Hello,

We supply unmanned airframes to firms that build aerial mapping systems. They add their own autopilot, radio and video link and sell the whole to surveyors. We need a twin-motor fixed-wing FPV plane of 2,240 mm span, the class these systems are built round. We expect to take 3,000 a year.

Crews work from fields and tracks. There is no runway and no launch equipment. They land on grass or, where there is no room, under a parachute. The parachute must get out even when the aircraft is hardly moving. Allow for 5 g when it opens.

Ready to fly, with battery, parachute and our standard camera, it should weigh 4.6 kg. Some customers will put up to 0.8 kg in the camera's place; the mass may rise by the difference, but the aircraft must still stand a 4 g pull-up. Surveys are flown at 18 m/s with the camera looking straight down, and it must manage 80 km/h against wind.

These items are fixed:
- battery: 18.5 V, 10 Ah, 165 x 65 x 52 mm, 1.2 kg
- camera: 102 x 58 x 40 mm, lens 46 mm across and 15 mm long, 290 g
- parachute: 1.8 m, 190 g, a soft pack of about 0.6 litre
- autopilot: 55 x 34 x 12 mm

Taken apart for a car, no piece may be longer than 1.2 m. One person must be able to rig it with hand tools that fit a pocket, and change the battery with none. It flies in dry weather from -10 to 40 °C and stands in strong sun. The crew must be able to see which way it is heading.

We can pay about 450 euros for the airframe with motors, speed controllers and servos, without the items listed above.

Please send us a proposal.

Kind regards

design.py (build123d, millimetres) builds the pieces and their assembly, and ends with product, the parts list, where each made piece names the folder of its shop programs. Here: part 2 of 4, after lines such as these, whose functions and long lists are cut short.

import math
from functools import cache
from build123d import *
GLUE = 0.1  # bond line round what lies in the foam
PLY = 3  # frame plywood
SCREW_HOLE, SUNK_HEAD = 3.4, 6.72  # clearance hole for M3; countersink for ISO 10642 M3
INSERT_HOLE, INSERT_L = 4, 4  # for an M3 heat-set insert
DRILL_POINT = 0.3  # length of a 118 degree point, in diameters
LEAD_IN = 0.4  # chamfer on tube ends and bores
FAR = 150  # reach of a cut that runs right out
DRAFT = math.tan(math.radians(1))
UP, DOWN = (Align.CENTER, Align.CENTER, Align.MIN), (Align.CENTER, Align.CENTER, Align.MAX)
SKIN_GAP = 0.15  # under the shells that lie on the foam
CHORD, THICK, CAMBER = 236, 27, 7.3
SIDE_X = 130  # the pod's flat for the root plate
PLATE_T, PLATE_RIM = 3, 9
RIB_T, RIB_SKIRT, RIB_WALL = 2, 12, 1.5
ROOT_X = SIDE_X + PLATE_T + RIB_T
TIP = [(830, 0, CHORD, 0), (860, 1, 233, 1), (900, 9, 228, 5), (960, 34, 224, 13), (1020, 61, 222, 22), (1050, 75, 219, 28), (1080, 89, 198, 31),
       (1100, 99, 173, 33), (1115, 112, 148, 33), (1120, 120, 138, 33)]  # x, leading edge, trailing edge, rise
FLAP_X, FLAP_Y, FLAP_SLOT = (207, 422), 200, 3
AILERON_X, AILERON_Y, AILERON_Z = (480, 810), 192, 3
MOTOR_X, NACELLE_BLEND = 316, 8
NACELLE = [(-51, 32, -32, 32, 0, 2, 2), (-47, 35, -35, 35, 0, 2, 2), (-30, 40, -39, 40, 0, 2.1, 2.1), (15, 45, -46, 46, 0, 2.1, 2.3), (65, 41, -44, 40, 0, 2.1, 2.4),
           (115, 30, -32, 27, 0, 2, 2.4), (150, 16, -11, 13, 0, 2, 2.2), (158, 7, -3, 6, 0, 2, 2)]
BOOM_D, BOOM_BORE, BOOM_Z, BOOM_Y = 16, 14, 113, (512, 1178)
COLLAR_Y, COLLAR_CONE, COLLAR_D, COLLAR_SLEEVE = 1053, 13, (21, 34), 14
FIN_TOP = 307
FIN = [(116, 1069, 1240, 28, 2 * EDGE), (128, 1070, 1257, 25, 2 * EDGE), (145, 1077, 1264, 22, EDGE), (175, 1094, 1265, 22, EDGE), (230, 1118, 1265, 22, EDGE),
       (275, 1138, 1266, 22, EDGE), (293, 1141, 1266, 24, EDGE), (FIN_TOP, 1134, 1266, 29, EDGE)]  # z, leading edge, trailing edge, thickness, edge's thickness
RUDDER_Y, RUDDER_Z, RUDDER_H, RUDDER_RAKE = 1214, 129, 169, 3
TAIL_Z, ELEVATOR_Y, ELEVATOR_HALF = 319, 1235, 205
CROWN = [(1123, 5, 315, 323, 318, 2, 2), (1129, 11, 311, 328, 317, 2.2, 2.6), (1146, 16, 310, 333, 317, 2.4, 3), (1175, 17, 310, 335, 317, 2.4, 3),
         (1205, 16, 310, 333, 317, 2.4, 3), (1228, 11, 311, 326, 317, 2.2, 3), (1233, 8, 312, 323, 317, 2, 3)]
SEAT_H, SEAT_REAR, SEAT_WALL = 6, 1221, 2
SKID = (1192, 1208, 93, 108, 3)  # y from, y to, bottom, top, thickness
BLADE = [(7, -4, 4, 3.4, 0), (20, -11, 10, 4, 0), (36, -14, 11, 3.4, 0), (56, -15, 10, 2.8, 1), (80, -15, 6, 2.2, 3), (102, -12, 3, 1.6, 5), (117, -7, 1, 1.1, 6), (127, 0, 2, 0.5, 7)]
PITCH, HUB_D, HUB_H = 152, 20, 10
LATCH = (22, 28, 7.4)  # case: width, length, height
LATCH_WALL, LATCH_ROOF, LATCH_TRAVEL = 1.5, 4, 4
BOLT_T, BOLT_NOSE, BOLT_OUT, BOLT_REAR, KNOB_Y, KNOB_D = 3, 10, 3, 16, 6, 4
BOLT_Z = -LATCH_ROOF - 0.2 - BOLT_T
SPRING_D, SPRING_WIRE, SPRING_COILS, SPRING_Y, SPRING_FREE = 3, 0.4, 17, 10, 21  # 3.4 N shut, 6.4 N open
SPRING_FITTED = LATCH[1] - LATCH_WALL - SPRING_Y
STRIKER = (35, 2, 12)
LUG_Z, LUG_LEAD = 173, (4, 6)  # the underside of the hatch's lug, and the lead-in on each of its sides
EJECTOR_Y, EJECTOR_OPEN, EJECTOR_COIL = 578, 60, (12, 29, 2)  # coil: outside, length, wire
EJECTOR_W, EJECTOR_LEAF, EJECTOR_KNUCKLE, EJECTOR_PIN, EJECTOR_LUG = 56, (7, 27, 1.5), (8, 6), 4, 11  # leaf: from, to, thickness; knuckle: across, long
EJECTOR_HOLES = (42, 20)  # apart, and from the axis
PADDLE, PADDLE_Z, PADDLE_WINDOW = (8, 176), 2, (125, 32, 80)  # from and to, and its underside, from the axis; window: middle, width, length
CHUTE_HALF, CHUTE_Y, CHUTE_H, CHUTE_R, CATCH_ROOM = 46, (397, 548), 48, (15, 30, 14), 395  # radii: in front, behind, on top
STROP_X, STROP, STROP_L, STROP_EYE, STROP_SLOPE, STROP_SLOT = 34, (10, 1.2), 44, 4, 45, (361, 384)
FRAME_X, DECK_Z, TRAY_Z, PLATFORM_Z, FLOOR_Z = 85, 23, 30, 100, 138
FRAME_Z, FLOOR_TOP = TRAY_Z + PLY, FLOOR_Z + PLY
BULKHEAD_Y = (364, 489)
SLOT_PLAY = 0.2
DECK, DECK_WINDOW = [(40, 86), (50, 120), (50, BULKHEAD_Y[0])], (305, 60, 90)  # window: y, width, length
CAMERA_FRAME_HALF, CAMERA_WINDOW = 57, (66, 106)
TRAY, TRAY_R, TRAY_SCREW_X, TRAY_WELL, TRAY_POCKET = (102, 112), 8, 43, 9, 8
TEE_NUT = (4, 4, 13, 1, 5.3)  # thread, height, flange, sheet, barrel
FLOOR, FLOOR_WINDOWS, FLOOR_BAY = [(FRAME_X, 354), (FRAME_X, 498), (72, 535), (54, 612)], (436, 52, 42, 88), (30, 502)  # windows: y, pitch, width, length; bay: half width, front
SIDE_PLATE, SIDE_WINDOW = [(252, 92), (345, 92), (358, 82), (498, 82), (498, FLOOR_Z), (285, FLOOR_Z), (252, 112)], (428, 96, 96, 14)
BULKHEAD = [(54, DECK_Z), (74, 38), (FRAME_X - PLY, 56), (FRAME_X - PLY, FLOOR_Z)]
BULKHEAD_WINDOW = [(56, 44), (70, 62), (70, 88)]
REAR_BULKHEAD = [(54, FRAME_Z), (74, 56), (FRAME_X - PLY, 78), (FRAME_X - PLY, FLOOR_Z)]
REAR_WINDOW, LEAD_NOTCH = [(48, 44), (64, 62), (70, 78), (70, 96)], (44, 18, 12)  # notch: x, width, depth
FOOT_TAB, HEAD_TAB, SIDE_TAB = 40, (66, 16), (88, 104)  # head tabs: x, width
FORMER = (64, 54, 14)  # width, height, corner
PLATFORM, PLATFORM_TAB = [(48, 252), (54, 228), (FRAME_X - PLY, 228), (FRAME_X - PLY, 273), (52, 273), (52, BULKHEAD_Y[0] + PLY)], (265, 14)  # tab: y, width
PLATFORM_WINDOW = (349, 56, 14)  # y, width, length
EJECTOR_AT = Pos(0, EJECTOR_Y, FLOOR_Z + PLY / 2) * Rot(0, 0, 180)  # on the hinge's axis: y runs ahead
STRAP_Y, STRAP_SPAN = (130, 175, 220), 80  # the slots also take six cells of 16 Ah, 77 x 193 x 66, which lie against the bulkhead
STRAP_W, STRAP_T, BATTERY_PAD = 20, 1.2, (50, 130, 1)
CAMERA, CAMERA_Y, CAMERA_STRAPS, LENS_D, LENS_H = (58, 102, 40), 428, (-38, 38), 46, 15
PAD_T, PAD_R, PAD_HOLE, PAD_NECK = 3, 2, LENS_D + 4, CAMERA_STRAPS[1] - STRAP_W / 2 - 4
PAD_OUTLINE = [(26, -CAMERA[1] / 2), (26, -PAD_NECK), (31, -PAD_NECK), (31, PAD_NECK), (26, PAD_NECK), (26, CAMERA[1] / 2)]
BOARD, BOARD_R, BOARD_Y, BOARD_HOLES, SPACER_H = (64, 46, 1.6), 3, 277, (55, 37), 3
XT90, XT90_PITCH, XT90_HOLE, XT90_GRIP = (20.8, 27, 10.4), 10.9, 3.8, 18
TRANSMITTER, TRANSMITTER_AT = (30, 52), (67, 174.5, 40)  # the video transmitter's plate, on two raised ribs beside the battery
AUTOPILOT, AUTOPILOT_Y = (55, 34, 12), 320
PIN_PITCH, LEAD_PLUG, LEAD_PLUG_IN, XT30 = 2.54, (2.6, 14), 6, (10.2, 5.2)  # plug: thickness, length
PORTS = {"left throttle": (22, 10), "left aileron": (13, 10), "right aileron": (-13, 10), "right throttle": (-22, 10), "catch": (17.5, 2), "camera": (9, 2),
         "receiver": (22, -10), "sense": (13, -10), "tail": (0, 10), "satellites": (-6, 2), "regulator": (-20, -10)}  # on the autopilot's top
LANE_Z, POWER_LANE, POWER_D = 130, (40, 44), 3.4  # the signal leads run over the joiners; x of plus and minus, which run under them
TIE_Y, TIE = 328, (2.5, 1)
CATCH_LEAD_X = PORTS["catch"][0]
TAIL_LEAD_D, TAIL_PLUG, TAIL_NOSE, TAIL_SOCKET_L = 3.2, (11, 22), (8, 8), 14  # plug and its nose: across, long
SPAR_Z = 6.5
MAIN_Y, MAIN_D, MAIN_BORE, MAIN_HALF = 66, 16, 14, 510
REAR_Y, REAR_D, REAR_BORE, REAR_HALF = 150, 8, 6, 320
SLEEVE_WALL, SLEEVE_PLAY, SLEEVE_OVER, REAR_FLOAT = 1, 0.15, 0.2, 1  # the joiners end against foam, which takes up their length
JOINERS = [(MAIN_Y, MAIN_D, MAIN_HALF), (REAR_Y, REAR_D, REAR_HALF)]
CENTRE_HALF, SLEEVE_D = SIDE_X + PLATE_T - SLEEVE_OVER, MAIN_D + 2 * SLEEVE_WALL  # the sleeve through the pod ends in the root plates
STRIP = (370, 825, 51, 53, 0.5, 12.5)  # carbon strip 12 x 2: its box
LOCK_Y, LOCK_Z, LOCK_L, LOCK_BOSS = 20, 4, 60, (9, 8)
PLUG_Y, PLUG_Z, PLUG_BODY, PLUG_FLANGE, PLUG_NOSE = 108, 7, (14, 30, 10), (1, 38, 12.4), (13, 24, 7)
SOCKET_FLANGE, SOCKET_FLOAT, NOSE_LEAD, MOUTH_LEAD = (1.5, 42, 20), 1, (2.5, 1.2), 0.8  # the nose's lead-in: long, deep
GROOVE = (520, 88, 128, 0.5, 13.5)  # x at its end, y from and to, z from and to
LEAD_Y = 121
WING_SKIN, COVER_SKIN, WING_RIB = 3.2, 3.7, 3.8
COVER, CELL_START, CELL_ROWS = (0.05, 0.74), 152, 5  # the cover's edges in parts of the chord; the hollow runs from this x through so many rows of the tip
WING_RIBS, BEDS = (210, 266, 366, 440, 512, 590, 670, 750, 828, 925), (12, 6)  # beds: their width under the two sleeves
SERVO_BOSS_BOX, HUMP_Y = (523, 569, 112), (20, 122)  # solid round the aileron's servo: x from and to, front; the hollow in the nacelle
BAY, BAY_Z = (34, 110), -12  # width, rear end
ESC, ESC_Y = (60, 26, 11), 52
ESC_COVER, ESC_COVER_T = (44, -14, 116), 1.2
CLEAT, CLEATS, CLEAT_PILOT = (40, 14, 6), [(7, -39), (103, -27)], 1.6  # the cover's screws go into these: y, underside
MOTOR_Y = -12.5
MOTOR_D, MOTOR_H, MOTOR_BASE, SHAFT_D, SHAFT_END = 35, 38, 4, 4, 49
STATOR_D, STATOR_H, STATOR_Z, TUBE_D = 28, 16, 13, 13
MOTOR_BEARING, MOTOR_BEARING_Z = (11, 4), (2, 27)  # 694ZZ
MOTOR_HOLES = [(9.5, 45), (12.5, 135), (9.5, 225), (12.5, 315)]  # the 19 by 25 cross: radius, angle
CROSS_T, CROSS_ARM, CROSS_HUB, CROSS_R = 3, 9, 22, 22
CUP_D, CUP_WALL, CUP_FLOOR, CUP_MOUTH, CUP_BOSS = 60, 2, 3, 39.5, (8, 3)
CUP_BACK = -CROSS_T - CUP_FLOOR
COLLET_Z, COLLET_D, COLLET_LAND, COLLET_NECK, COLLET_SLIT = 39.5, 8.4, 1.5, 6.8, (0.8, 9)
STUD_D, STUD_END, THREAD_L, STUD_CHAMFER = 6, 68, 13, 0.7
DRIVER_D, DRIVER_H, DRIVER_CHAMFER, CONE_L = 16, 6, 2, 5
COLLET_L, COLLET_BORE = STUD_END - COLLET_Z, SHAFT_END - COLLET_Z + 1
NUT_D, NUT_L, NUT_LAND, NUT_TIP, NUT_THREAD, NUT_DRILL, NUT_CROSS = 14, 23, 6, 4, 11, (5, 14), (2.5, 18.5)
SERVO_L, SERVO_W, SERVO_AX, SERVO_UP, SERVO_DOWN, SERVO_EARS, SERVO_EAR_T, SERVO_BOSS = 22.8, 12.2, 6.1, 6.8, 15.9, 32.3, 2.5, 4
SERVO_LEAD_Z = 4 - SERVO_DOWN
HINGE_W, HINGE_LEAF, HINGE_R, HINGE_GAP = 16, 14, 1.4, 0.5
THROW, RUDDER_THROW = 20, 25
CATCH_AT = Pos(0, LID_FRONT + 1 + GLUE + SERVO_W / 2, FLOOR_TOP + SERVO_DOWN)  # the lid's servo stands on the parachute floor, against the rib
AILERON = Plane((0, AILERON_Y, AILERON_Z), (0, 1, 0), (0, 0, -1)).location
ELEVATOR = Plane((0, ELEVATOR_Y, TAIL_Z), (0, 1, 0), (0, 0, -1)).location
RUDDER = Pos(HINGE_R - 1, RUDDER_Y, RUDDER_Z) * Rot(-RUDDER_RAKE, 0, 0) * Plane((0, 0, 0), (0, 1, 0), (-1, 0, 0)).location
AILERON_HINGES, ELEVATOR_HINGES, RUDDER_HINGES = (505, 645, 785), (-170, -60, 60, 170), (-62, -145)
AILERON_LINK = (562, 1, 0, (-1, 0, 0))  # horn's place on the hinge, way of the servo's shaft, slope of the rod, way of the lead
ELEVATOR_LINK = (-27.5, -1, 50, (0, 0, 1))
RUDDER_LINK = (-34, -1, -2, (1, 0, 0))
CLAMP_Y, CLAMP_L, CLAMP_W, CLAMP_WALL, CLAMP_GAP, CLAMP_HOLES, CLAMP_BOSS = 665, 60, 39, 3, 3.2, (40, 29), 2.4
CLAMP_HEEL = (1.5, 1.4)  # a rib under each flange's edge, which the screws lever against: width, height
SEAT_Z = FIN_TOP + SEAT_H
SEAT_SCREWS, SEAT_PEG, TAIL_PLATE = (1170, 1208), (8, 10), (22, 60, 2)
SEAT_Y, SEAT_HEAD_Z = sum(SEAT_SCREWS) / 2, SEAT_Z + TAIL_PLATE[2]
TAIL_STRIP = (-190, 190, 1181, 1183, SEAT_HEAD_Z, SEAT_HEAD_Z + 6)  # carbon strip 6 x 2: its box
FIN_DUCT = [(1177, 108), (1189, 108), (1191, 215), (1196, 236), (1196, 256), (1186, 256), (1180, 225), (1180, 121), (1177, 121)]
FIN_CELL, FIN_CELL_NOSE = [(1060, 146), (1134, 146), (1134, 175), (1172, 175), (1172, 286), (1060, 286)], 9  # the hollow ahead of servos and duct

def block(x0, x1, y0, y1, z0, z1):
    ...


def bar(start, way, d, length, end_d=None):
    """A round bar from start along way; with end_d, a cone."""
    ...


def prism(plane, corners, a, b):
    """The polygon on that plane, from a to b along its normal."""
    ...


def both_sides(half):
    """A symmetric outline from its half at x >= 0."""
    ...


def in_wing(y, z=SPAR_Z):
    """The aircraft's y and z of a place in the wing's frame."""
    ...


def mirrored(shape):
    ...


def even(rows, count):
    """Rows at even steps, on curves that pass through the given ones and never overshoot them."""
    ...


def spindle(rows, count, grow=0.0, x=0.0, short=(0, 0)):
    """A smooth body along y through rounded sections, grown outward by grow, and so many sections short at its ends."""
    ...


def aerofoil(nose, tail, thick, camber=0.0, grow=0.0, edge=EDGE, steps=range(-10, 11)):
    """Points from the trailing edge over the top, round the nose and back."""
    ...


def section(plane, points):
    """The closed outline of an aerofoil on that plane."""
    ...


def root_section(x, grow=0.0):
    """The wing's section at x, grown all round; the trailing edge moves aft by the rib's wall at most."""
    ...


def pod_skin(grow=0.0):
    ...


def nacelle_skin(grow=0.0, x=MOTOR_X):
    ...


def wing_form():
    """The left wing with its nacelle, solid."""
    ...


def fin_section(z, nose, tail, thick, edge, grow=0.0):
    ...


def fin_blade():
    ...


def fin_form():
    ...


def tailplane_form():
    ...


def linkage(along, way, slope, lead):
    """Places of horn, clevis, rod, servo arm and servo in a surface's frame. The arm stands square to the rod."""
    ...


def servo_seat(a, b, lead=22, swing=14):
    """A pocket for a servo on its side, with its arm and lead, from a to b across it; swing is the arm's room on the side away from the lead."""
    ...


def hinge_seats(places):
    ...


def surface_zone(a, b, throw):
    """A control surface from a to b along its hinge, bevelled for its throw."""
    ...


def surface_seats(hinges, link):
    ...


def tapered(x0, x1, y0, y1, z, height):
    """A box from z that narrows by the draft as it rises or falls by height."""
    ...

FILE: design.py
def latch_channel():
    """Room for the bolt, its nose and its spring; the bolt stops on the two rear steps."""
    w, length, h = LATCH
    x, rise = w / 2 - LATCH_WALL, h - LATCH_ROOF
    return [tapered(-x, x, LATCH_WALL, BOLT_REAR + LATCH_TRAVEL + 0.1, -h, rise), tapered(-BOLT_NOSE / 2 - 0.3, BOLT_NOSE / 2 + 0.3, -3, 3, -h, rise),
            tapered(-1.8, 1.8, BOLT_REAR, length - LATCH_WALL + 0.05, -h, rise),
            *(tapered(a, b, BOLT_REAR + LATCH_TRAVEL + LATCH_WALL, length - LATCH_WALL, -h, rise) for a, b in ((-x, -3.3), (3.3, x)))]


def make_latch_case():
    w, length, h = LATCH
    with BuildPart() as case:
        add(tapered(-w / 2, w / 2, 0, length, -h, h))
        add([*latch_channel(), tapered(2 - w / 2, w / 2 - 2, 2, length - 2, 0, -2)], mode=Mode.SUBTRACT)
        with BuildSketch(Plane.XY.offset(-LATCH_ROOF - 1)):
            with Locations((0, KNOB_Y + LATCH_TRAVEL / 2)):
                SlotCenterToCenter(LATCH_TRAVEL + 0.6, KNOB_D + 0.6, rotation=90)
        extrude(amount=LATCH_ROOF, mode=Mode.SUBTRACT)
    return case.part


def make_latch_base():
    with BuildPart() as base:
        with BuildSketch():
            with Locations((0, LATCH[1] / 2)):
                RectangleRounded(LATCH[0], LATCH[1], 0.5)
        extrude(amount=LATCH_WALL)
    return base.part


def make_latch_bolt():
    x, front = LATCH[0] / 2 - LATCH_WALL - 0.3, LATCH_WALL + 0.05
    with BuildPart() as bolt:
        with BuildSketch():
            Polygon(*both_sides([(BOLT_NOSE / 2, -BOLT_OUT), (BOLT_NOSE / 2, front), (x, front), (x, BOLT_REAR), (1.7, BOLT_REAR), (1.7, SPRING_Y)]), align=None)
        extrude(amount=BOLT_T, dir=(0, 0, 1))
        chamfer(bolt.edges().filter_by(Axis.X).group_by(Axis.Y)[0].sort_by(Axis.Z)[-1], 2.4)  # lead-in
        add(bar((0, KNOB_Y, BOLT_T), (0, 0, 1), KNOB_D, LATCH_ROOF + 1.7, KNOB_D - 0.3))
    return bolt.part


def make_latch_spring():
    with BuildPart() as spring:
        Cylinder(SPRING_D / 2, SPRING_FITTED, align=UP)
        Hole(SPRING_D / 2 - SPRING_WIRE)
    return spring.part


def make_striker():
    """z runs aft through it, y up from the bolt's underside."""
    w, t, h = STRIKER
    top = -BOLT_Z - 0.4
    with BuildPart() as striker:
        with BuildSketch():
            Polygon(*both_sides([(w / 2 - LUG_LEAD[0], top - h), (w / 2, top - h + LUG_LEAD[1]), (w / 2, top)]), align=None)
            with Locations((0, BOLT_T / 2 + 0.1)):
                Rectangle(BOLT_NOSE + 1, BOLT_T + 0.6, mode=Mode.SUBTRACT)
        extrude(amount=t)
        chamfer(striker.edges().filter_by(Axis.X).group_by(Axis.Y)[0].sort_by(Axis.Z)[-1], 1.4)  # lead-in
    return striker.part


def clamp_jaw(seat_d, seat_depth):
    """x runs along the boom; the two jaws face each other across z = 0. Each boss has a seat, sunk from outside."""
    face, r = CLAMP_GAP / 2, BOOM_D / 2
    with BuildPart() as clamp:
        with BuildSketch(Plane.XY.offset(face)):
            RectangleRounded(CLAMP_L, CLAMP_W, 3)
        extrude(amount=CLAMP_WALL)
        with BuildSketch(Plane.XY.offset(face)):
            with GridLocations(1, CLAMP_W - CLAMP_HEEL[0], 1, 2):
                Rectangle(CLAMP_L - 6, CLAMP_HEEL[0])
        extrude(amount=-CLAMP_HEEL[1])
        add(bar((-CLAMP_L / 2, 0, 0), (1, 0, 0), 2 * (r + CLAMP_WALL), CLAMP_L) & tapered(-CLAMP_L / 2 + 0.2, CLAMP_L / 2 - 0.2, -CLAMP_W, CLAMP_W, face, 2 * r))
        with BuildSketch(Plane.XY.offset(face + CLAMP_WALL)):
            with GridLocations(*CLAMP_HOLES, 2, 2):
                Circle(4.7)
        extrude(amount=CLAMP_BOSS)
        with BuildSketch(Plane.XY.offset(face + CLAMP_WALL + CLAMP_BOSS - seat_depth)):
            with GridLocations(*CLAMP_HOLES, 2, 2):
                Circle(seat_d / 2)
        extrude(amount=2 * seat_depth, mode=Mode.SUBTRACT)
        with GridLocations(*CLAMP_HOLES, 2, 2):
            Hole(SCREW_HOLE / 2)
        add(bar((-CLAMP_L, 0, 0), (1, 0, 0), BOOM_D, 2 * CLAMP_L), mode=Mode.SUBTRACT)
    return clamp.part


def make_clamp_half():
    """The screws draw its heat-set inserts against the floors of their seats."""
    return clamp_jaw(INSERT_HOLE, INSERT_L)


def make_clamp_cap():
    """Its seats take the screws' heads."""
    return clamp_jaw(6, CLAMP_BOSS)


# ======== Plywood frame; each plate lies flat on z = 0

def slot(w, h, *places):
    with BuildSketch() as slots:
        with Locations(*places):
            Rectangle(w + SLOT_PLAY, h + SLOT_PLAY)
    return slots.sketch


def strap_slots(width, *places):
    with BuildSketch() as slots:
        with Locations(*((side * (width + PLY) / 2, y) for side in (-1, 1) for y in places)):
            Rectangle(PLY, STRAP_W + SLOT_PLAY)
    return slots.sketch


def make_battery_deck():
    y, *window = DECK_WINDOW
    with BuildPart() as deck:
        with BuildSketch():
            Polygon(*both_sides(DECK), align=None)
            with Locations((0, BULKHEAD_Y[0])):
                Rectangle(FOOT_TAB, 2 * PLY)
            add(strap_slots(STRAP_SPAN, *STRAP_Y), mode=Mode.SUBTRACT)
            with Locations((0, y)):
                RectangleRounded(*window, 10, mode=Mode.SUBTRACT)
        extrude(amount=PLY)
    return deck.part


def make_transmitter_plate():
    """The transmitter's strap runs round it, between the two ribs."""
    with BuildPart() as plate:
        with BuildSketch():
            RectangleRounded(*TRANSMITTER, 3)
        extrude(amount=PLY)
    return plate.part


def make_camera_frame():
    """The camera comes up through its window, and the tray is screwed against its underside."""
    length = BULKHEAD_Y[1] - BULKHEAD_Y[0] - PLY
    with BuildPart() as frame:
        with BuildSketch():
            Rectangle(2 * CAMERA_FRAME_HALF, length)
            Rectangle(FOOT_TAB, length + 2 * PLY)
            RectangleRounded(*CAMERA_WINDOW, 4, mode=Mode.SUBTRACT)
            with GridLocations(2 * TRAY_SCREW_X, 1, 2, 1):
                Circle((TEE_NUT[4] + SLOT_PLAY) / 2, mode=Mode.SUBTRACT)
        extrude(amount=PLY)
    return frame.part


def make_camera_tray():
    with BuildPart() as tray:
        with BuildSketch():
            RectangleRounded(*TRAY, TRAY_R)
            add(strap_slots(CAMERA[0], *CAMERA_STRAPS), mode=Mode.SUBTRACT)
            Circle(LENS_D / 2 + 3, mode=Mode.SUBTRACT)
            with GridLocations(2 * TRAY_SCREW_X, 1, 2, 1):
                Circle(2.25, mode=Mode.SUBTRACT)  # clearance for M4
        extrude(amount=PLY)
    return tray.part


def make_camera_pad():
    with BuildPart() as pad:
        with BuildSketch() as plan:
            Polygon(*both_sides(PAD_OUTLINE), align=None)
            fillet(plan.vertices(), PAD_R)
            Circle(PAD_HOLE / 2, mode=Mode.SUBTRACT)
        extrude(amount=PAD_T)
    return pad.part


def bulkhead_blank(half, window):
    """With tabs for the floor and the side plates, and a slot for the camera frame."""
    with BuildSketch() as opening:
        Polygon(*both_sides(window), align=None)
        fillet(opening.vertices(), 8)
    with BuildSketch() as blank:
        Polygon(*both_sides(half), align=None)
        with Locations(*both_sides([(HEAD_TAB[0], FLOOR_Z + PLY / 2)])):
            Rectangle(HEAD_TAB[1], PLY)
        with Locations((0, sum(SIDE_TAB) / 2)):
            Rectangle(2 * FRAME_X, SIDE_TAB[1] - SIDE_TAB[0])
        add([opening.sketch, slot(FOOT_TAB, PLY, (0, FRAME_Z + PLY / 2))], mode=Mode.SUBTRACT)
    return blank.sketch


def make_bulkhead():
    """The platform's end lies in its top."""
    with BuildPart() as bulkhead:
        with BuildSketch():
            add(bulkhead_blank(BULKHEAD, BULKHEAD_WINDOW))
            add(slot(FOOT_TAB, PLY, (0, DECK_Z + PLY / 2)), mode=Mode.SUBTRACT)
            with Locations((0, PLATFORM_Z)):
                Rectangle(2 * PLATFORM[-1][0] + SLOT_PLAY, FAR, align=UP[1:], mode=Mode.SUBTRACT)
        extrude(amount=PLY)
    return bulkhead.part


def make_rear_bulkhead():
    """Its upper beam holds the front of the boom's sleeve."""
    x, wide, deep = LEAD_NOTCH
    with BuildPart() as bulkhead:
        with BuildSketch():
            add(bulkhead_blank(REAR_BULKHEAD, REAR_WINDOW))
            with Locations((0, BOOM_Z)):
                Circle((SLEEVE_D + SLOT_PLAY) / 2, mode=Mode.SUBTRACT)
            with Locations((-x, FLOOR_Z)):
                RectangleRounded(wide, 2 * deep, 4, mode=Mode.SUBTRACT)
        extrude(amount=PLY)
    return bulkhead.part


def make_boom_former():
    """It holds the rear of the boom's sleeve, and spreads its load over the cabin's end wall."""
    with BuildPart() as former:
        with BuildSketch():
            RectangleRounded(*FORMER)
            Circle((SLEEVE_D + SLOT_PLAY) / 2, mode=Mode.SUBTRACT)
        extrude(amount=PLY)
    return former.part


def make_side_plate():
    with BuildPart() as plate:
        with BuildSketch():
            Polygon(*SIDE_PLATE, align=None)
            add(slot(PLY, SIDE_TAB[1] - SIDE_TAB[0], *((y + PLY / 2, sum(SIDE_TAB) / 2) for y in BULKHEAD_Y)), mode=Mode.SUBTRACT)
            add(slot(PLATFORM_TAB[1], PLY, (PLATFORM_TAB[0], PLATFORM_Z + PLY / 2)), mode=Mode.SUBTRACT)
            for at, d in ((in_wing(MAIN_Y), SLEEVE_D + SLOT_PLAY), (in_wing(LOCK_Y, LOCK_Z), 5)):
                with Locations(at):
                    Circle(d / 2, mode=Mode.SUBTRACT)
            with Locations(in_wing(REAR_Y)):
                SlotCenterToCenter(REAR_FLOAT, REAR_D + 0.3, mode=Mode.SUBTRACT)
            with Locations(in_wing(PLUG_Y, PLUG_Z)):
                RectangleRounded(36, 15, 4, mode=Mode.SUBTRACT)
            with Locations(SIDE_WINDOW[:2]):
                SlotOverall(*SIDE_WINDOW[2:], mode=Mode.SUBTRACT)
        extrude(amount=PLY)
    return plate.part


def tie_width():
    return POWER_LANE[1] - POWER_LANE[0] + POWER_D


def make_platform():
    """It is cut away round the wing locks' heads, for the fingers."""
    y, *window = PLATFORM_WINDOW
    with BuildPart() as platform:
        with BuildSketch():
            Polygon(*both_sides(PLATFORM), align=None)
            with Locations((0, PLATFORM_TAB[0])):
                Rectangle(2 * FRAME_X, PLATFORM_TAB[1])
            with Locations((0, BOARD_Y)):
                RectangleRounded(40, 32, 6, mode=Mode.SUBTRACT)  # air under the board
                with GridLocations(*BOARD_HOLES, 2, 2):
                    Circle(SCREW_HOLE / 2, mode=Mode.SUBTRACT)
            with Locations((0, y)):
                RectangleRounded(*window, 6, mode=Mode.SUBTRACT)
            with GridLocations(sum(POWER_LANE), 1, 2, 1), Locations((0, TIE_Y)), GridLocations(tie_width() + PLY, 1, 2, 1):
                Rectangle(PLY, TIE[0] + 1, mode=Mode.SUBTRACT)
        extrude(amount=PLY)
    return platform.part


def make_parachute_floor():
    (y, pitch, *window), (half, front), rear = FLOOR_WINDOWS, FLOOR_BAY, EJECTOR_Y + EJECTOR_LUG + 1
    with BuildPart() as floor:
        with BuildSketch():
            Polygon(*both_sides(FLOOR), align=None)
            add(slot(HEAD_TAB[1], PLY, *both_sides([(HEAD_TAB[0], at + PLY / 2) for at in BULKHEAD_Y])), mode=Mode.SUBTRACT)
            with Locations(*both_sides([(STROP_X, sum(STROP_SLOT) / 2)])):
                RectangleRounded(STROP[0] + 2, STROP_SLOT[1] - STROP_SLOT[0], 1, mode=Mode.SUBTRACT)
            with Locations((CATCH_LEAD_X, CATCH_AT.position.Y)):
                Circle(4.5, mode=Mode.SUBTRACT)  # lets the servo's plug through
            with Locations((0, y)), GridLocations(pitch, 1, 3, 1):
                RectangleRounded(*window, 10, mode=Mode.SUBTRACT)
            with Locations((0, (front + rear) / 2)):
                RectangleRounded(2 * half, rear - front, 2, mode=Mode.SUBTRACT)  # the ejector's hinge works in this
            with Locations((0, EJECTOR_Y + EJECTOR_HOLES[1])), GridLocations(EJECTOR_HOLES[0], 1, 2, 1):
                Circle(SCREW_HOLE / 2, mode=Mode.SUBTRACT)
        extrude(amount=PLY)
    return floor.part


def make_ejector_paddle():
    """The parachute lies on it; y runs ahead from the hinge's axis."""
    y, *window = PADDLE_WINDOW
    with BuildPart() as paddle:
        with BuildSketch() as plan:
            with Locations((0, sum(PADDLE) / 2)):
                Rectangle(EJECTOR_W, PADDLE[1] - PADDLE[0])
            fillet(plan.vertices().group_by(Axis.Y)[-1], 15)
            with Locations((0, y)):
                RectangleRounded(*window, 12, mode=Mode.SUBTRACT)
            with Locations((0, EJECTOR_HOLES[1])), GridLocations(EJECTOR_HOLES[0], 1, 2, 1):
                Circle(SCREW_HOLE / 2, mode=Mode.SUBTRACT)
        extrude(amount=PLY)
    return paddle.part


# ======== Wing

def motor_at(side):
    """The motor's base in the wing's frame."""
    return Plane((side * MOTOR_X, MOTOR_Y, 0), (1, 0, 0), (0, -1, 0)).location


def cup_d(z):
    return CUP_D - 2 * DRAFT * (CUP_MOUTH - z)


def motor_bore():
    """The cup's seat in the nacelle, with room behind it for bosses and air."""
    with BuildPart() as bore:
        add(bar((0, 0, CUP_BACK), (0, 0, 1), cup_d(CUP_BACK) + 2 * GLUE, FAR, cup_d(CUP_BACK + FAR) + 2 * GLUE))
        add(bar((0, 0, CUP_BACK - 5), (0, 0, 1), 2 * CROSS_R + CUP_BOSS[0] + 1, 6))
    return motor_at(1) * bore.part


def spar_seats():
    sleeves = [bar((SIDE_X, y, SPAR_Z), (1, 0, 0), d + 2 * SLEEVE_WALL + 2 * GLUE, half + SLEEVE_OVER + GLUE - SIDE_X) for y, d, half in JOINERS]
    return [*sleeves, block(*(v + way * GLUE for v, way in zip(STRIP[:4], (-1, 1, -1, 1))), *STRIP[4:])]


def shell_rows(start, past=0.0):
    """The wing's rows from x = start to the hollow's outer end, or past it."""
    *rows, (x, *last) = TIP[:CELL_ROWS]
    return [(start, 0, CHORD, 0), *rows, (x + past, *last)]


def cover_seam(start, past):
    """x and z of the face on which cover and shell meet."""
    return [(x, rise + SPAR_Z * (tail - nose) / CHORD) for x, nose, tail, rise in shell_rows(start, past)]


def cover_zone(inset, start=SIDE_X, over=0.0):
    """All that lies under the seam within the cover's outline, drawn in by inset; over lifts its top."""
    rings = []
    for (x, nose, tail, _), (_, z) in zip(shell_rows(start, WING_RIB - inset), cover_seam(start, WING_RIB - inset)):
        front, rear = (nose + part * (tail - nose) + way * inset for part, way in zip(COVER, (1, -1)))
        rings.append(Wire.make_polygon([(x, front, -FAR), (x, rear, -FAR), (x, rear, z + over), (x, front, z + over)]))
    return Solid.make_loft(rings, ruled=True)


def cell_section(x, nose, tail, rise):
    """The inner faces of the two skins."""
    size = (tail - nose) / CHORD
    top, bottom = ([Vector(x, p.X, p.Y + rise) for p in aerofoil(nose, tail, THICK * size, CAMBER * size, -wall, steps=steps)]
                   for wall, steps in ((WING_SKIN, range(-9, -1)), (COVER_SKIN, range(2, 10))))
    skin = lambda points: Edge.make_spline(points, parameters=list(range(len(points))))
    return Wire([skin(top), Edge.make_line(top[-1], bottom[0]), skin(bottom), Edge.make_line(bottom[-1], top[0])])


@cache
def wing_cells():
    """The hollow between the skins, less ribs, beds for the sleeves, a web round the strip and the servo's boss."""
    wall = lambda x0, x1, y0, y1: block(x0, x1, y0, y1, -FAR, FAR)
    web = STRIP[2] - WING_RIB
    with BuildPart() as cells:
        add(Solid.make_loft([cell_section(*row) for row in shell_rows(CELL_START - 1, 1)], ruled=True))
        add(cover_zone(WING_RIB, CELL_START, FAR), mode=Mode.INTERSECT)
        add([wall(x - WING_RIB / 2, x + WING_RIB / 2, 0, CHORD) for x in WING_RIBS], mode=Mode.SUBTRACT)
        add([wall(SIDE_X, half + WING_RIB, y - wide / 2, y + wide / 2) for (y, _, half), wide in zip(JOINERS, BEDS)], mode=Mode.SUBTRACT)
        add([wall(STRIP[0] - WING_RIB, STRIP[1] + WING_RIB, web, STRIP[3] + WING_RIB), wall(STRIP[0] - WING_RIB, MAIN_HALF + WING_RIB, web, MAIN_Y), wall(*SERVO_BOSS_BOX, CHORD)], mode=Mode.SUBTRACT)
    return cells.part


def nacelle_hump():
    return spindle(NACELLE, 24, -WING_RIB, MOTOR_X, (4, 3)) & block(0, 2 * MOTOR_X, *HUMP_Y, SPAR_Z, FAR)


def controller_bay():
    """With ledges for the ends of the cleats."""
    w, length = CLEAT[0] / 2 + GLUE, CLEAT[1] / 2 + GLUE
    ledges = [block(MOTOR_X - w, MOTOR_X + w, y - length, y + length, -FAR, z + CLEAT[2]) for y, z in CLEATS]
    return block(MOTOR_X - BAY[0] / 2, MOTOR_X + BAY[0] / 2, MOTOR_Y - CUP_BACK, BAY[1] + GLUE, -FAR, BAY_Z).fuse(*ledges)

def wire_ways():
    """From the root through the ribs to the servo, and the shaft down to the controller's bay."""
    servo_x = (AILERON * linkage(*AILERON_LINK)["servo"]).position.X
    return [block(SIDE_X, *GROOVE), block(GROOVE[0], servo_x + SERVO_LEAD_Z + 3, LEAD_Y - 3, LEAD_Y + 3, -2, SPAR_Z + 4),
            block(MOTOR_X - BAY[0] / 2, MOTOR_X + BAY[0] / 2, GROOVE[1], BAY[1] + GLUE, BAY_Z, SPAR_Z)]


def wing_pockets():
    """Open to the underside: for the controller, the servo and the lock's boss."""
    servo, half = AILERON * linkage(*AILERON_LINK)["servo"], LOCK_BOSS[0] / 2 + 0.2
    return [controller_bay(), *(servo * cut for cut in servo_seat(-SERVO_W / 2, FAR)), block(SIDE_X, ROOT_X + LOCK_BOSS[1] + 1, COVER[0] * CHORD, LOCK_Y + half, -FAR, LOCK_Z + half)]


def wing_grooves():
    """The flap's hinge line on the upper face."""
    top = 9.5
    return [prism(Plane.YZ, [(FLAP_Y, top - 1.2), (FLAP_Y + 2.5, top + 2), (FLAP_Y - 2.5, top + 2)], *FLAP_X)]


def wing_rooms():
    """All that the lower mould half forms, but for the ends of the flap."""
    rooms = [cover_zone(0), nacelle_hump(), *spar_cover_rooms(), *wing_pockets()]
    rooms += [AILERON * cut for cut in (block(-HINGE_GAP, 80, *AILERON_X, -30, 30), *hinge_seats(AILERON_HINGES))]
    rooms += [block(x - FLAP_SLOT / 2, x + FLAP_SLOT / 2, FLAP_Y - 1, CHORD + 20, -30, 30) for x in FLAP_X]
    return rooms + [prism(Plane.YZ, [(FLAP_Y, 3), (FLAP_Y - 5, -9), (FLAP_Y + 5, -9)], *FLAP_X)]


@cache
def make_left_wing():
    with BuildPart() as wing:
        add(wing_form())
        add([*wing_rooms(), *wing_grooves(), motor_bore()], mode=Mode.SUBTRACT)
    return wing.part


def make_right_wing():
    return mirrored(make_left_wing())


@cache
def spar_cover_form():
    with BuildPart() as form:
        add(wing_form())
        add(cover_zone(GLUE), mode=Mode.INTERSECT)
        add(wing_pockets(), mode=Mode.SUBTRACT)
    return form.part


def spar_cover_rooms():
    return [wing_cells(), *spar_seats(), *wire_ways()]


@cache
def make_left_spar_cover():
    with BuildPart() as cover:
        add(spar_cover_form())
        add(spar_cover_rooms(), mode=Mode.SUBTRACT)
    return cover.part


def make_right_spar_cover():
    return mirrored(make_left_spar_cover())


def aileron_form():
    return wing_form() & AILERON * surface_zone(AILERON_X[0] + 1, AILERON_X[1] - 1, THROW)


@cache
def make_left_aileron():
    with BuildPart() as aileron:
        add(aileron_form())
        add([AILERON * cut for cut in surface_seats(AILERON_HINGES, AILERON_LINK)], mode=Mode.SUBTRACT)
    return aileron.part


def make_right_aileron():
    return mirrored(make_left_aileron())


def root_holes(main_d, plug_play):
    """For the joiners and the wing plug's nose, in the plane of a rib."""
    with BuildSketch() as holes:
        with Locations((MAIN_Y, SPAR_Z)):
            Circle(main_d / 2)
        with Locations((REAR_Y, SPAR_Z)):
            SlotCenterToCenter(REAR_FLOAT, REAR_D + 0.5)
        with Locations((PLUG_Y, PLUG_Z)):
            RectangleRounded(PLUG_NOSE[1] + 2 * plug_play, PLUG_NOSE[2] + 2 * plug_play, 2 * plug_play)
    return holes.sketch


def make_root_plate():
    """Flat on z = 0, with x along the chord; the same on both sides. The centre sleeve locates it, and the rear joiner clocks it."""
    with BuildPart() as plate:
        with BuildSketch():
            add(Face(section(Plane.XY, aerofoil(0, CHORD, THICK, CAMBER, PLATE_RIM))))
            add(root_holes(SLEEVE_D + 2 * GLUE, SOCKET_FLOAT + 0.5), mode=Mode.SUBTRACT)
            with Locations((LOCK_Y, LOCK_Z)):
                Circle(2.5, mode=Mode.SUBTRACT)
        extrude(amount=PLATE_T, dir=(0, 0, 1))
    return plate.part


def rib_room():
    """The wing's root lies in the rib's skirt."""
    return Solid.make_loft([root_section(ROOT_X, GLUE), root_section(ROOT_X + RIB_SKIRT, 2.5 * GLUE)], ruled=True)


def rib_form():
    return Solid.make_loft([root_section(ROOT_X - RIB_T, RIB_WALL), root_section(ROOT_X + RIB_SKIRT, RIB_WALL + 2 * GLUE)], ruled=True)


def rib_boss():
    return bar((ROOT_X, LOCK_Y, LOCK_Z), (1, 0, 0), LOCK_BOSS[0], LOCK_BOSS[1], LOCK_BOSS[0] - 0.3)


def rib_holes():
    with BuildPart() as holes:
        with BuildSketch(Plane.YZ.offset(ROOT_X - RIB_T)):
            add(root_holes(MAIN_D + 0.5, 2 * GLUE))
        extrude(amount=RIB_T)
        add(bar((ROOT_X - RIB_T, LOCK_Y, LOCK_Z), (1, 0, 0), 5, RIB_T + LOCK_BOSS[1]))  # for an M4 heat-set insert
    return holes.part


@cache
def make_left_root_rib():
    with BuildPart() as rib:
        add(rib_form())
        add(rib_room(), mode=Mode.SUBTRACT)
        add(rib_boss())
        add(rib_holes(), mode=Mode.SUBTRACT)
    return rib.part


def make_right_root_rib():
    return mirrored(make_left_root_rib())


def controller_cover_zone():
    w, y0, y1 = ESC_COVER
    with BuildPart() as zone:
        with BuildSketch(Plane.XY.offset(BAY_Z)):
            with Locations((0, (y0 + y1) / 2)):
                RectangleRounded(w, y1 - y0, 8)
            with Locations((0, ESC_Y + ESC[0] / 2 - 3)), GridLocations(9, 1, 3, 1):
                SlotOverall(26, 5, rotation=90, mode=Mode.SUBTRACT)  # the cooling air leaves here
        extrude(amount=-50)
    return zone.part


def cover_bosses():
    """Two wells reach up to the cleats."""
    return [bar((0, y, z), (0, 0, -1), 8.4, 12, 9.6) & nacelle_skin(SKIN_GAP + ESC_COVER_T, 0) for y, z in CLEATS]


def cover_wells():
    return [cut for y, z in CLEATS for cut in (bar((0, y, z - ESC_COVER_T), (0, 0, -1), 6, 30, 9), bar((0, y, z), (0, 0, -1), 2.6, ESC_COVER_T))]


def make_controller_cover():
    """Lies on the nacelle's belly."""
    with BuildPart() as cover:
        add(nacelle_skin(SKIN_GAP + ESC_COVER_T, 0))
        add(controller_cover_zone(), mode=Mode.INTERSECT)
        add(nacelle_skin(SKIN_GAP, 0), mode=Mode.SUBTRACT)
        add(cover_bosses())
        add(cover_wells(), mode=Mode.SUBTRACT)
    return cover.part


def make_cover_cleat():
    with BuildPart() as cleat:
        Box(*CLEAT, align=UP)
        Hole(CLEAT_PILOT / 2)
    return cleat.part


def cup_room():
    with BuildPart() as room:
        add(bar((0, 0, -CROSS_T), (0, 0, 1), cup_d(-CROSS_T) - 2 * CUP_WALL, CUP_MOUTH + CROSS_T, CUP_D - 2 * CUP_WALL))
        fillet(room.edges().sort_by(Axis.Z)[0], 0.6)
    return room.part


def firewall_holes():
    """For four M3 heat-set inserts, the shaft's end, and four windows for air and leads."""
    with BuildPart() as holes:
        with BuildSketch(Plane.XY.offset(-CROSS_T)):
            with PolarLocations(CROSS_R, 4, 45):
                Circle(INSERT_HOLE / 2)
        extrude(amount=-CUP_FLOOR - CUP_BOSS[1])
        with BuildSketch(Plane.XY.offset(-CROSS_T)):
            Circle(5)
            with PolarLocations(17.5, 4):
                RectangleRounded(10, 13, 2)
        extrude(amount=-CUP_FLOOR)
    return holes.part


def make_motor_cup():
    """Its floor is the firewall."""
    with BuildPart() as cup:
        add(bar((0, 0, CUP_BACK), (0, 0, 1), cup_d(CUP_BACK), CUP_MOUTH - CUP_BACK, CUP_D))
        fillet(cup.edges().sort_by(Axis.Z)[0], 2)
        add(cup_room(), mode=Mode.SUBTRACT)
        with BuildSketch(Plane.XY.offset(CUP_BACK)):
            with PolarLocations(CROSS_R, 4, 45):
                Circle(CUP_BOSS[0] / 2)
        extrude(amount=-CUP_BOSS[1])
        add(firewall_holes(), mode=Mode.SUBTRACT)
    return cup.part


def motor_holes():
    return [(r * math.cos(math.radians(a)), r * math.sin(math.radians(a))) for r, a in MOTOR_HOLES]


def make_cross_mount():
    with BuildPart() as cross:
        with BuildSketch() as plan:
            Circle(CROSS_HUB / 2)
            for angle in (45, 135):
                SlotCenterToCenter(2 * CROSS_R, CROSS_ARM, rotation=angle)
            Circle(4, mode=Mode.SUBTRACT)
            with PolarLocations(CROSS_R, 4, 45):
                Circle(SCREW_HOLE / 2, mode=Mode.SUBTRACT)
        extrude(amount=CROSS_T)
        with Locations(*(Pos(x, y) * Rot(180, 0, 0) for x, y in motor_holes())):
            CounterSinkHole(SCREW_HOLE / 2, SUNK_HEAD / 2, CROSS_T, 90)
    return cross.part


def make_motor_base():
    with BuildPart() as base:
        Cylinder(MOTOR_D / 2 - 0.5, MOTOR_BASE, align=UP)
        Cylinder(TUBE_D / 2, MOTOR_BEARING_Z[1] + MOTOR_BEARING[1], align=UP)
        Hole(MOTOR_BEARING[0] / 2 - 1.5)
        add([bar((0, 0, z), (0, 0, 1), *MOTOR_BEARING) for z in MOTOR_BEARING_Z], mode=Mode.SUBTRACT)
        add([bar((x, y, 0), (0, 0, 1), 3, MOTOR_BASE) for x, y in motor_holes()], mode=Mode.SUBTRACT)
        add([bar((x, y, 0), (0, 0, 1), 6, MOTOR_BASE) for x, y in ((11.5, 0), (0, 11.5), (-11.5, 0))], mode=Mode.SUBTRACT)  # air
    return base.part


def make_motor_bearing():
    with BuildPart() as bearing:
        Cylinder(MOTOR_BEARING[0] / 2, MOTOR_BEARING[1], align=UP)
        Hole(SHAFT_D / 2 + 0.02)
    return bearing.part


def make_motor_stator():
    """Twelve wound teeth."""
    with BuildPart() as stator:
        with Locations((0, 0, STATOR_Z + STATOR_H / 2)):
            Cylinder(TUBE_D / 2 + 1.5, STATOR_H)
            with PolarLocations(10, 12):
                Box(5, 3.8, STATOR_H + 5)
            with PolarLocations(STATOR_D / 2 - 1, 12):
                Box(1.4, 5.4, STATOR_H)
        Hole(TUBE_D / 2)
    return stator.part


def make_motor_bell():
    """Can, fourteen magnets, vented cap, shaft and circlip."""
    r, can = MOTOR_D / 2, MOTOR_H - 5
    with BuildPart() as bell:
        with BuildSketch(Plane.XZ):
            Polygon((0, 0.4), (3.5, 0.4), (3.5, 1.9), (SHAFT_D / 2, 1.9), (SHAFT_D / 2, 31.1), (3.5, 31.1), (3.5, can + 2), (r - 5, can + 2), (r - 1.3, can - 1), (r - 1.3, MOTOR_BASE + 1),
                    (r, MOTOR_BASE + 1), (r, can), (r - 5, MOTOR_H), (SHAFT_D / 2, MOTOR_H), (SHAFT_D / 2, SHAFT_END - 0.4), (SHAFT_D / 2 - 0.4, SHAFT_END), (0, SHAFT_END), align=None)
        revolve(axis=Axis.Z)
        with Locations((0, 0, STATOR_Z + STATOR_H / 2)), PolarLocations(STATOR_D / 2 + 1.4, 14):
            Box(2.2, 5, STATOR_H)
        with Locations((0, 0, MOTOR_H)), PolarLocations(9, 6):
            Hole(3, 3)
    return bell.part


def collet_outline():
    """Radius and height, from the stud's end to the mouth."""
    r, cone = STUD_D / 2, COLLET_LAND + CONE_L
    return [(r - STUD_CHAMFER, COLLET_L), (r, COLLET_L - STUD_CHAMFER), (r, cone + (COLLET_NECK - STUD_D) / 2), (COLLET_NECK / 2, cone), (COLLET_D / 2, COLLET_LAND), (COLLET_D / 2, 0)]


def make_collet():
    """The slit cone closes on the motor's 4 mm shaft as the nut draws it into the driver."""
    with BuildPart() as collet:
        with BuildSketch(Plane.XZ):
            Polygon((0, LEAD_IN + SHAFT_D / 2), (LEAD_IN + SHAFT_D / 2, 0), *reversed(collet_outline()), (0, COLLET_L), align=None)
        revolve(axis=Axis.Z)
        add([bar((0, 0, 0), (0, 0, 1), SHAFT_D, COLLET_BORE), bar((0, 0, COLLET_BORE), (0, 0, 1), SHAFT_D, DRILL_POINT * SHAFT_D, 0.01)], mode=Mode.SUBTRACT)
        Box(2 * COLLET_D, *COLLET_SLIT, align=UP, mode=Mode.SUBTRACT)
    return collet.part


def make_prop_driver():
    r = DRIVER_D / 2
    with BuildPart() as driver:
        with BuildSketch(Plane.XZ):
            Polygon((COLLET_D / 2, 0), (r - DRIVER_CHAMFER, 0), (r, DRIVER_CHAMFER), (r, DRIVER_H), (COLLET_NECK / 2, DRIVER_H), (COLLET_NECK / 2, CONE_L), align=None)
        revolve(axis=Axis.Z)
    return driver.part


def nut_arc():
    """Radius of the ogive, which leaves the land without a kink."""
    drop = (NUT_D - NUT_TIP) / 2
    return ((NUT_L - NUT_LAND) ** 2 + drop ** 2) / (2 * drop)


def make_spinner_nut():
    drill, depth = NUT_DRILL
    with BuildPart() as nut:
        with BuildSketch(Plane.XZ):
            with BuildLine():
                Polyline((NUT_TIP / 2, NUT_L), (0, NUT_L), (0, depth + DRILL_POINT * drill), (drill / 2, depth), (drill / 2, NUT_THREAD), (STUD_D / 2, NUT_THREAD), (STUD_D / 2, 0), (NUT_D / 2, 0), (NUT_D / 2, NUT_LAND))
                TangentArc((NUT_D / 2, NUT_LAND), (NUT_TIP / 2, NUT_L), tangent=(0, 1))
            make_face()
        revolve(axis=Axis.Z)
        add(bar((-NUT_D, 0, NUT_CROSS[1]), (1, 0, 0), NUT_CROSS[0], 2 * NUT_D), mode=Mode.SUBTRACT)  # for a tommy bar
    return nut.part


@cache
def make_left_propeller():
    """Seen from ahead it turns anticlockwise; the hub stands on z = 0 and z points ahead."""
    rings = []
    for r, lead, trail, thick, rake in even(BLADE, 12):
        angle = min(math.atan2(PITCH, 2 * math.pi * r), math.radians(32))
        plane = Plane((lead, r, HUB_H / 2 - rake + (trail - lead) / 2 * math.tan(angle)), (math.cos(angle), 0, -math.sin(angle)), (0, -1, 0))
        rings.append(section(plane, aerofoil(0, (trail - lead) / math.cos(angle), thick, thick / 4, edge=0.6)[::2]))
    with BuildPart() as propeller:
        Cylinder(HUB_D / 2, HUB_H, align=UP)
        with PolarLocations(0, 3):
            add(Solid.make_loft(rings))
        Hole(STUD_D / 2 + 0.03)
    return propeller.part


def make_right_propeller():
    return mirrored(make_left_propeller())


# ======== Tail

def fin_cell():
    inside = Solid.make_loft([fin_section(z, nose + FIN_CELL_NOSE, tail, thick - 2 * WING_SKIN - 1, edge) for z, nose, tail, thick, edge in even(FIN, 18)[1:]])
    return inside & prism(Plane.YZ, FIN_CELL, -FAR, FAR)


def fin_rooms():
    """All that the cores form in the two halves."""
    rudder, elevator = RUDDER * linkage(*RUDDER_LINK)["servo"], ELEVATOR * linkage(*ELEVATOR_LINK)["servo"]
    w, ear, y = SERVO_W / 2 + GLUE, (SERVO_EARS - SERVO_L) / 2, COLLAR_Y + COLLAR_CONE
    rooms = [RUDDER * cut for cut in (block(-HINGE_GAP, 80, -RUDDER_H - 30, 0, -30, 30), *hinge_seats(RUDDER_HINGES))]
    rooms += [rudder * cut for cut in servo_seat(-w, 30, lead=24, swing=SERVO_L - SERVO_AX + GLUE)]
    rooms += [elevator * block(SERVO_AX - SERVO_L - GLUE, SERVO_AX + GLUE, -w, w, -SERVO_DOWN - GLUE, 30), elevator * block(SERVO_AX - SERVO_L - GLUE - ear, SERVO_AX + GLUE + ear, -w, w, 0, 30)]
    rooms += [elevator * block(0, 18, -w, w, SERVO_LEAD_Z - 3, SERVO_LEAD_Z + 4), prism(Plane.YZ, FIN_DUCT, -3.6, 3.6), fin_cell()]
    rooms += [bar((0, y - 5, BOOM_Z), (0, 1, 0), BOOM_D + 2 * GLUE, BOOM_Y[1] - y + 5), bar((0, y - 5, BOOM_Z), (0, 1, 0), COLLAR_D[0] + 2 * GLUE, COLLAR_SLEEVE + 5 + GLUE)]
    rooms += [bar((0, at, FIN_TOP + 5), (0, 0, -1), SEAT_PEG[0] + 2 * GLUE, SEAT_PEG[1] + 5 + GLUE) for at in SEAT_SCREWS]
    return rooms + [block(-SKID[4] / 2 - GLUE, SKID[4] / 2 + GLUE, SKID[0] - GLUE, SKID[1] + GLUE, SKID[2] - 10, SKID[3])]


@cache
def whole_fin():
    with BuildPart() as fin:
        add(fin_form())
        add(fin_rooms(), mode=Mode.SUBTRACT)
    return fin.part


def make_left_fin_half():
    with BuildPart() as half:
        split(whole_fin(), bisect_by=Plane.YZ, keep=Keep.TOP)
    return half.part


def make_right_fin_half():
    with BuildPart() as half:
        split(whole_fin(), bisect_by=Plane.YZ, keep=Keep.BOTTOM)
    return half.part


def rudder_form():
    return fin_blade() & RUDDER * surface_zone(-RUDDER_H, -1.5, RUDDER_THROW)


def make_rudder():
    with BuildPart() as rudder:
        add(rudder_form())
        add([RUDDER * cut for cut in surface_seats(RUDDER_HINGES, RUDDER_LINK)], mode=Mode.SUBTRACT)
    return rudder.part


def tailplane_body():
    with BuildPart() as body:
        add(tailplane_form())
        add(spindle(CROWN, 12))
        add([bar((0, y, SEAT_HEAD_Z), (0, 0, 1), 10, 30) for y in SEAT_SCREWS], mode=Mode.SUBTRACT)  # wells for the screws
    return body.part


def tailplane_rooms():
    x0, x1, y0, y1, _, z1 = TAIL_STRIP
    rooms = [ELEVATOR * cut for cut in (block(-HINGE_GAP, 80, -ELEVATOR_HALF, ELEVATOR_HALF, -30, 30), *hinge_seats(ELEVATOR_HINGES))]
    rooms += [block(-19, 19, CROWN[0][0] - 5, ELEVATOR_Y, FIN_TOP - 20, SEAT_Z), block(x0 - GLUE, x1 + GLUE, y0 - GLUE, y1 + GLUE, FIN_TOP - 20, z1)]
    w, length = TAIL_PLATE[0] / 2 + GLUE, TAIL_PLATE[1] / 2 + GLUE
    return rooms + [block(-w, w, SEAT_Y - length, SEAT_Y + length, FIN_TOP, SEAT_HEAD_Z)]


def make_tail_plate():
    """Glued under the tailplane; the screws clamp it to the seat."""
    with BuildPart() as plate:
        with BuildSketch():
            Rectangle(*TAIL_PLATE[:2])
            with Locations(*((0, y - SEAT_Y) for y in SEAT_SCREWS)):
                Circle(SCREW_HOLE / 2, mode=Mode.SUBTRACT)
        extrude(amount=TAIL_PLATE[2])
    return plate.part


def make_tailplane():
    with BuildPart() as tailplane:
        add(tailplane_body())
        add(tailplane_rooms(), mode=Mode.SUBTRACT)
    return tailplane.part


def elevator_form():
    return tailplane_form() & ELEVATOR * surface_zone(1 - ELEVATOR_HALF, ELEVATOR_HALF - 1, THROW)


def make_elevator():
    with BuildPart() as elevator:
        add(elevator_form())
        add([ELEVATOR * cut for cut in surface_seats(ELEVATOR_HINGES, ELEVATOR_LINK)], mode=Mode.SUBTRACT)
    return elevator.part


def seat_form(wall):
    """The seat's outside, or with a wall the room in it."""
    ring = lambda z, g: fin_section(z, FIN[-1][1] - 1, SEAT_REAR + g, 17, 24, g)
    return Solid.make_loft([ring(FIN_TOP + wall, -wall - 0.2), ring(SEAT_Z, -wall)], ruled=True)


def seat_holes():
    """Seats for the inserts, and room below them for the screws' tips."""
    seats = [bar((0, y, SEAT_Z), (0, 0, -1), INSERT_HOLE, INSERT_L, INSERT_HOLE - 0.08) for y in SEAT_SCREWS]
    return seats + [bar((0, y, SEAT_Z - INSERT_L), (0, 0, -1), SCREW_HOLE + 0.3, SEAT_H + SEAT_PEG[1] - INSERT_L, SCREW_HOLE) for y in SEAT_SCREWS]


def make_tail_seat():
    with BuildPart() as seat:
        add(seat_form(0))
        add(seat_form(SEAT_WALL), mode=Mode.SUBTRACT)
        for y in SEAT_SCREWS:
            add([bar((0, y, FIN_TOP), (0, 0, 1), SEAT_PEG[0], SEAT_H, SEAT_PEG[0] - 0.2), bar((0, y, FIN_TOP), (0, 0, -1), SEAT_PEG[0], SEAT_PEG[1], SEAT_PEG[0] - 0.3)])
        add(seat_holes(), mode=Mode.SUBTRACT)
    return seat.part


def collar_rooms():
    """The bore for the boom, and the groove that keeps the cone's wall even."""
    r0, r1 = (d / 2 for d in COLLAR_D)
    with BuildPart() as rooms:
        with BuildSketch(Plane.XZ) as half:
            Polygon((0, LEAD_IN), (BOOM_D / 2 + 0.03, LEAD_IN), (BOOM_D / 2 + 0.3, COLLAR_CONE + COLLAR_SLEEVE), (0, COLLAR_CONE + COLLAR_SLEEVE), align=None)
            Polygon((r0 + 0.2, COLLAR_CONE - 8.5), (r0 + 1.4, COLLAR_CONE - 8.5), (r1 - 2.2, COLLAR_CONE), (r0, COLLAR_CONE), align=None)
            fillet(half.vertices().group_by(Axis.Y)[1], 0.5)
        revolve(axis=Axis.Z)
    return rooms.part


def collar_mouth():
    return bar((0, 0, 0), (0, 0, 1), BOOM_D + 0.06 + 2 * LEAD_IN, LEAD_IN, BOOM_D + 0.06)


def make_boom_collar():
    r0, r1 = (d / 2 for d in COLLAR_D)
    with BuildPart() as collar:
        with BuildSketch(Plane.XZ):
            with BuildLine():
                Polyline((r1, COLLAR_CONE - 1), (r1, COLLAR_CONE), (r0, COLLAR_CONE), (r0 - 0.2, COLLAR_CONE + COLLAR_SLEEVE), (0, COLLAR_CONE + COLLAR_SLEEVE), (0, 0), (r0, 0))
                SagittaArc((r0, 0), (r1, COLLAR_CONE - 1), -1)
            make_face()
        revolve(axis=Axis.Z)
        add([collar_rooms(), collar_mouth()], mode=Mode.SUBTRACT)
    return collar.part


def make_tail_skid():
    y0, y1, z0, z1, t = SKID
    with BuildPart() as skid:
        with BuildSketch() as side:
            Polygon((0, 6), (8, 0), (y1 - y0, 0), (y1 - y0, z1 - z0), (0, z1 - z0), align=None)
            fillet(side.vertices().group_by(Axis.Y)[0], 3)
        extrude(amount=t)
    return skid.part


# ======== Bought pieces, to their outside sizes

def tube(d, bore, length, lead_in=0.0):
    with BuildPart() as piece:
        Cylinder(d / 2, length, align=UP)
        Hole(bore / 2)
        if lead_in:
            chamfer(piece.edges().filter_by(GeomType.CIRCLE), lead_in)
    return piece.part


def unit(size, radius=0.0):
    """A cased unit standing on z = 0."""
    with BuildPart() as case:
        Box(*size, align=UP)
        if radius:
            fillet(case.edges().filter_by(Axis.Z), radius)
    return case.part


def keyed_plug(width, thick, chamfers):
    """Keyed by two chamfers; z points out of the socket."""
    with BuildPart() as plug:
        with BuildSketch(Plane.XY.offset(-LEAD_PLUG_IN)) as face:
            Rectangle(width, thick)
            chamfer(face.vertices().group_by(Axis.Y)[0], chamfers)
        extrude(amount=LEAD_PLUG[1])
    return plug.part


def make_lead_plug(pins=3, grip=0.02):
    return keyed_plug(pins * PIN_PITCH + 0.4, LEAD_PLUG[0] + grip, 0.6)


def port_plug(name, grip=0.02):
    """Four pins for the tail, six for the satellite receiver, and an XT30 for the servo rail."""
    return keyed_plug(XT30[0], XT30[1] + grip, 1.2) if name == "regulator" else make_lead_plug({"tail": 4, "satellites": 6}.get(name, 3), grip)


def port(name):
    """A socket in the autopilot's own frame."""
    return Pos(*PORTS[name], AUTOPILOT[2])


def make_autopilot():
    with BuildPart() as autopilot:
        add(unit(AUTOPILOT, 1))
        add([port(name) * port_plug(name, 0) for name in PORTS], mode=Mode.SUBTRACT)
    return autopilot.part


def strip(box):
    return unit((box[1] - box[0], box[3] - box[2], box[5] - box[4]))


def strip_at(box, side=1):
    return Pos(side * (box[0] + box[1]) / 2, (box[2] + box[3]) / 2, box[4])


def make_strap(width, height, section=(STRAP_W, STRAP_T), span=None):
    """Round a load and the plate under it; span is the distance between the slots, if that is more than the load's width."""
    wide, t = section
    half = [(span / 2, 0), (span / 2, PLY), (width / 2, height)] if span else [(width / 2, 0), (width / 2, height)]
    with BuildPart() as strap:
        with BuildSketch(Plane.XZ):
            Polygon(*both_sides(half), align=None)
            offset(amount=t)
            Polygon(*both_sides(half), align=None, mode=Mode.SUBTRACT)
        extrude(amount=wide / 2, both=True)
    return strap.part


def make_bridle_strop():
    """Webbing with a sewn loop round the centre sleeve; x runs along the doubled middle to the eye for the bridle."""
    wide, t = STROP
    with BuildPart() as strop:
        with BuildSketch():
            Rectangle(STROP_L, 2 * t, align=(Align.MIN, Align.CENTER))
            for x, d in ((0, SLEEVE_D), (STROP_L, STROP_EYE)):
                with Locations((x, 0)):
                    Circle(d / 2 + t)
                    Circle(d / 2, mode=Mode.SUBTRACT)
        extrude(amount=wide / 2, both=True)
    return strop.part


def make_cable_tie():
    with BuildPart() as tie:
        add(make_strap(tie_width(), PLY + POWER_D, TIE))
        with Locations((0, 0, PLY + POWER_D)):
            Box(4.6, 4.6, 3.6, align=UP)
    return tie.part


def make_camera():
    with BuildPart() as camera:
        add(unit(CAMERA, 5))
        Cylinder(LENS_D / 2, LENS_H, align=DOWN)
        add(bar((0, 0, -LENS_H), (0, 0, 1), LENS_D - 12, 2), mode=Mode.SUBTRACT)
    return camera.part


def make_parachute():
    """The soft pack, as the lid presses it onto the ejector."""
    with BuildPart() as pack:
        with BuildSketch(Plane.XY.offset(EJECTOR_AT.position.Z + PADDLE_Z + PLY)) as plan:
            with Locations((0, sum(CHUTE_Y) / 2)):
                Rectangle(2 * CHUTE_HALF, CHUTE_Y[1] - CHUTE_Y[0])
            fillet(plan.vertices().group_by(Axis.Y)[0], CHUTE_R[0])
            fillet(plan.vertices().group_by(Axis.Y)[-1], CHUTE_R[1])
        extrude(amount=CHUTE_H)
        fillet(pack.edges().group_by(Axis.Z)[-1], CHUTE_R[2])
        add(pod_skin(SKIN_GAP), mode=Mode.INTERSECT)
    return pack.part


def make_controller():
    """Board and heat plate in a sleeve, with two capacitors at the supply end."""
    length, w, h = ESC
    with BuildPart() as esc:
        with Locations((-6, 0)):
            Box(length - 12, w, h, align=DOWN)
        fillet(esc.edges().filter_by(Axis.X), 2)
        add([bar((length / 2 - 13, y, -h / 2), (1, 0, 0), 10, 13) for y in (-6, 6)])
        add(block(0, length / 2, -2, 2, -h / 2 - 1, -h / 2 + 3))
    return esc.part


def plug_nose(*rings):
    """A D shape, which goes in one way only, through rings of x and play."""
    ring = lambda x, w, h: Wire.make_polygon([(x, y, z) for y, z in both_sides([(w - 1.5, -h), (w, h)])])
    return Solid.make_loft([ring(x, PLUG_NOSE[1] / 2 + play, PLUG_NOSE[2] / 2 + play) for x, play in rings], ruled=True)


def make_wing_plug():
    with BuildPart() as plug:
        for size in (PLUG_BODY, PLUG_FLANGE):
            Box(*size, align=(Align.MIN, Align.CENTER, Align.CENTER))
        add(plug_nose((0, 0), (NOSE_LEAD[0] - PLUG_NOSE[0], 0), (-PLUG_NOSE[0], -NOSE_LEAD[1])))
    return plug.part


def make_wing_socket():
    """It floats, and the two lead-ins centre it on the plug; the joiners alone carry the wing."""
    with BuildPart() as socket:
        for size in (PLUG_BODY, SOCKET_FLANGE):
            Box(*size, align=(Align.MAX, Align.CENTER, Align.CENTER))
        add(plug_nose((0, 0.1 + MOUTH_LEAD), (-SOCKET_FLANGE[0], 0.1), (RIB_T + PLATE_T - PLUG_NOSE[0] - 0.5, 0.1)), mode=Mode.SUBTRACT)
    return socket.part


def tail_nose(grip):
    """Round with a flat, so that it goes in one way only."""
    d, length = TAIL_NOSE
    return bar((0, 0, 0), (0, 0, 1), d + grip, length) - block(-d, d, d / 2 - 1, d, 0, length)


def make_tail_socket():
    with BuildPart() as socket:
        Cylinder(BOOM_BORE / 2 - GLUE, TAIL_SOCKET_L, align=UP)
        add([tail_nose(0), bar((0, 0, 0), (0, 0, 1), TAIL_NOSE[0] + 2 * LEAD_IN, LEAD_IN, TAIL_NOSE[0])], mode=Mode.SUBTRACT)
    return socket.part


def make_tail_plug():
    """Slimmer than the boom, and tapered at its back, it leads the boom into the sleeve."""
    d, length = TAIL_PLUG
    with BuildPart() as plug:
        Cylinder(d / 2, length, align=DOWN)
        chamfer(plug.edges().sort_by(Axis.Z)[0], (d - TAIL_LEAD_D) / 2 - 1)
        add(tail_nose(0.02))
    return plug.part


def xt90_shell(play, y0, y1):
    w, h = XT90[0] / 2 - 1 + play, XT90[2] / 2 - 1 + play
    return prism(Plane((0, 0, XT90[2] / 2), (1, 0, 0), (0, 1, 0)), [(-w, -h), (w - 2, -h), (w, 2 - h), (w, h - 2), (w - 2, h), (-w, h)], y0, y1)


def make_battery_socket():
    with BuildPart() as socket:
        Box(*XT90, align=(Align.CENTER, Align.MIN, Align.MIN))
        add(xt90_shell(0, 0, 10.5), mode=Mode.SUBTRACT)
    return socket.part


def make_battery_plug():
    with BuildPart() as plug:
        Box(XT90[0], XT90_GRIP, XT90[2], align=(Align.CENTER, Align.MAX, Align.MIN))
        add(xt90_shell(0.01, 0, 10))
    return plug.part
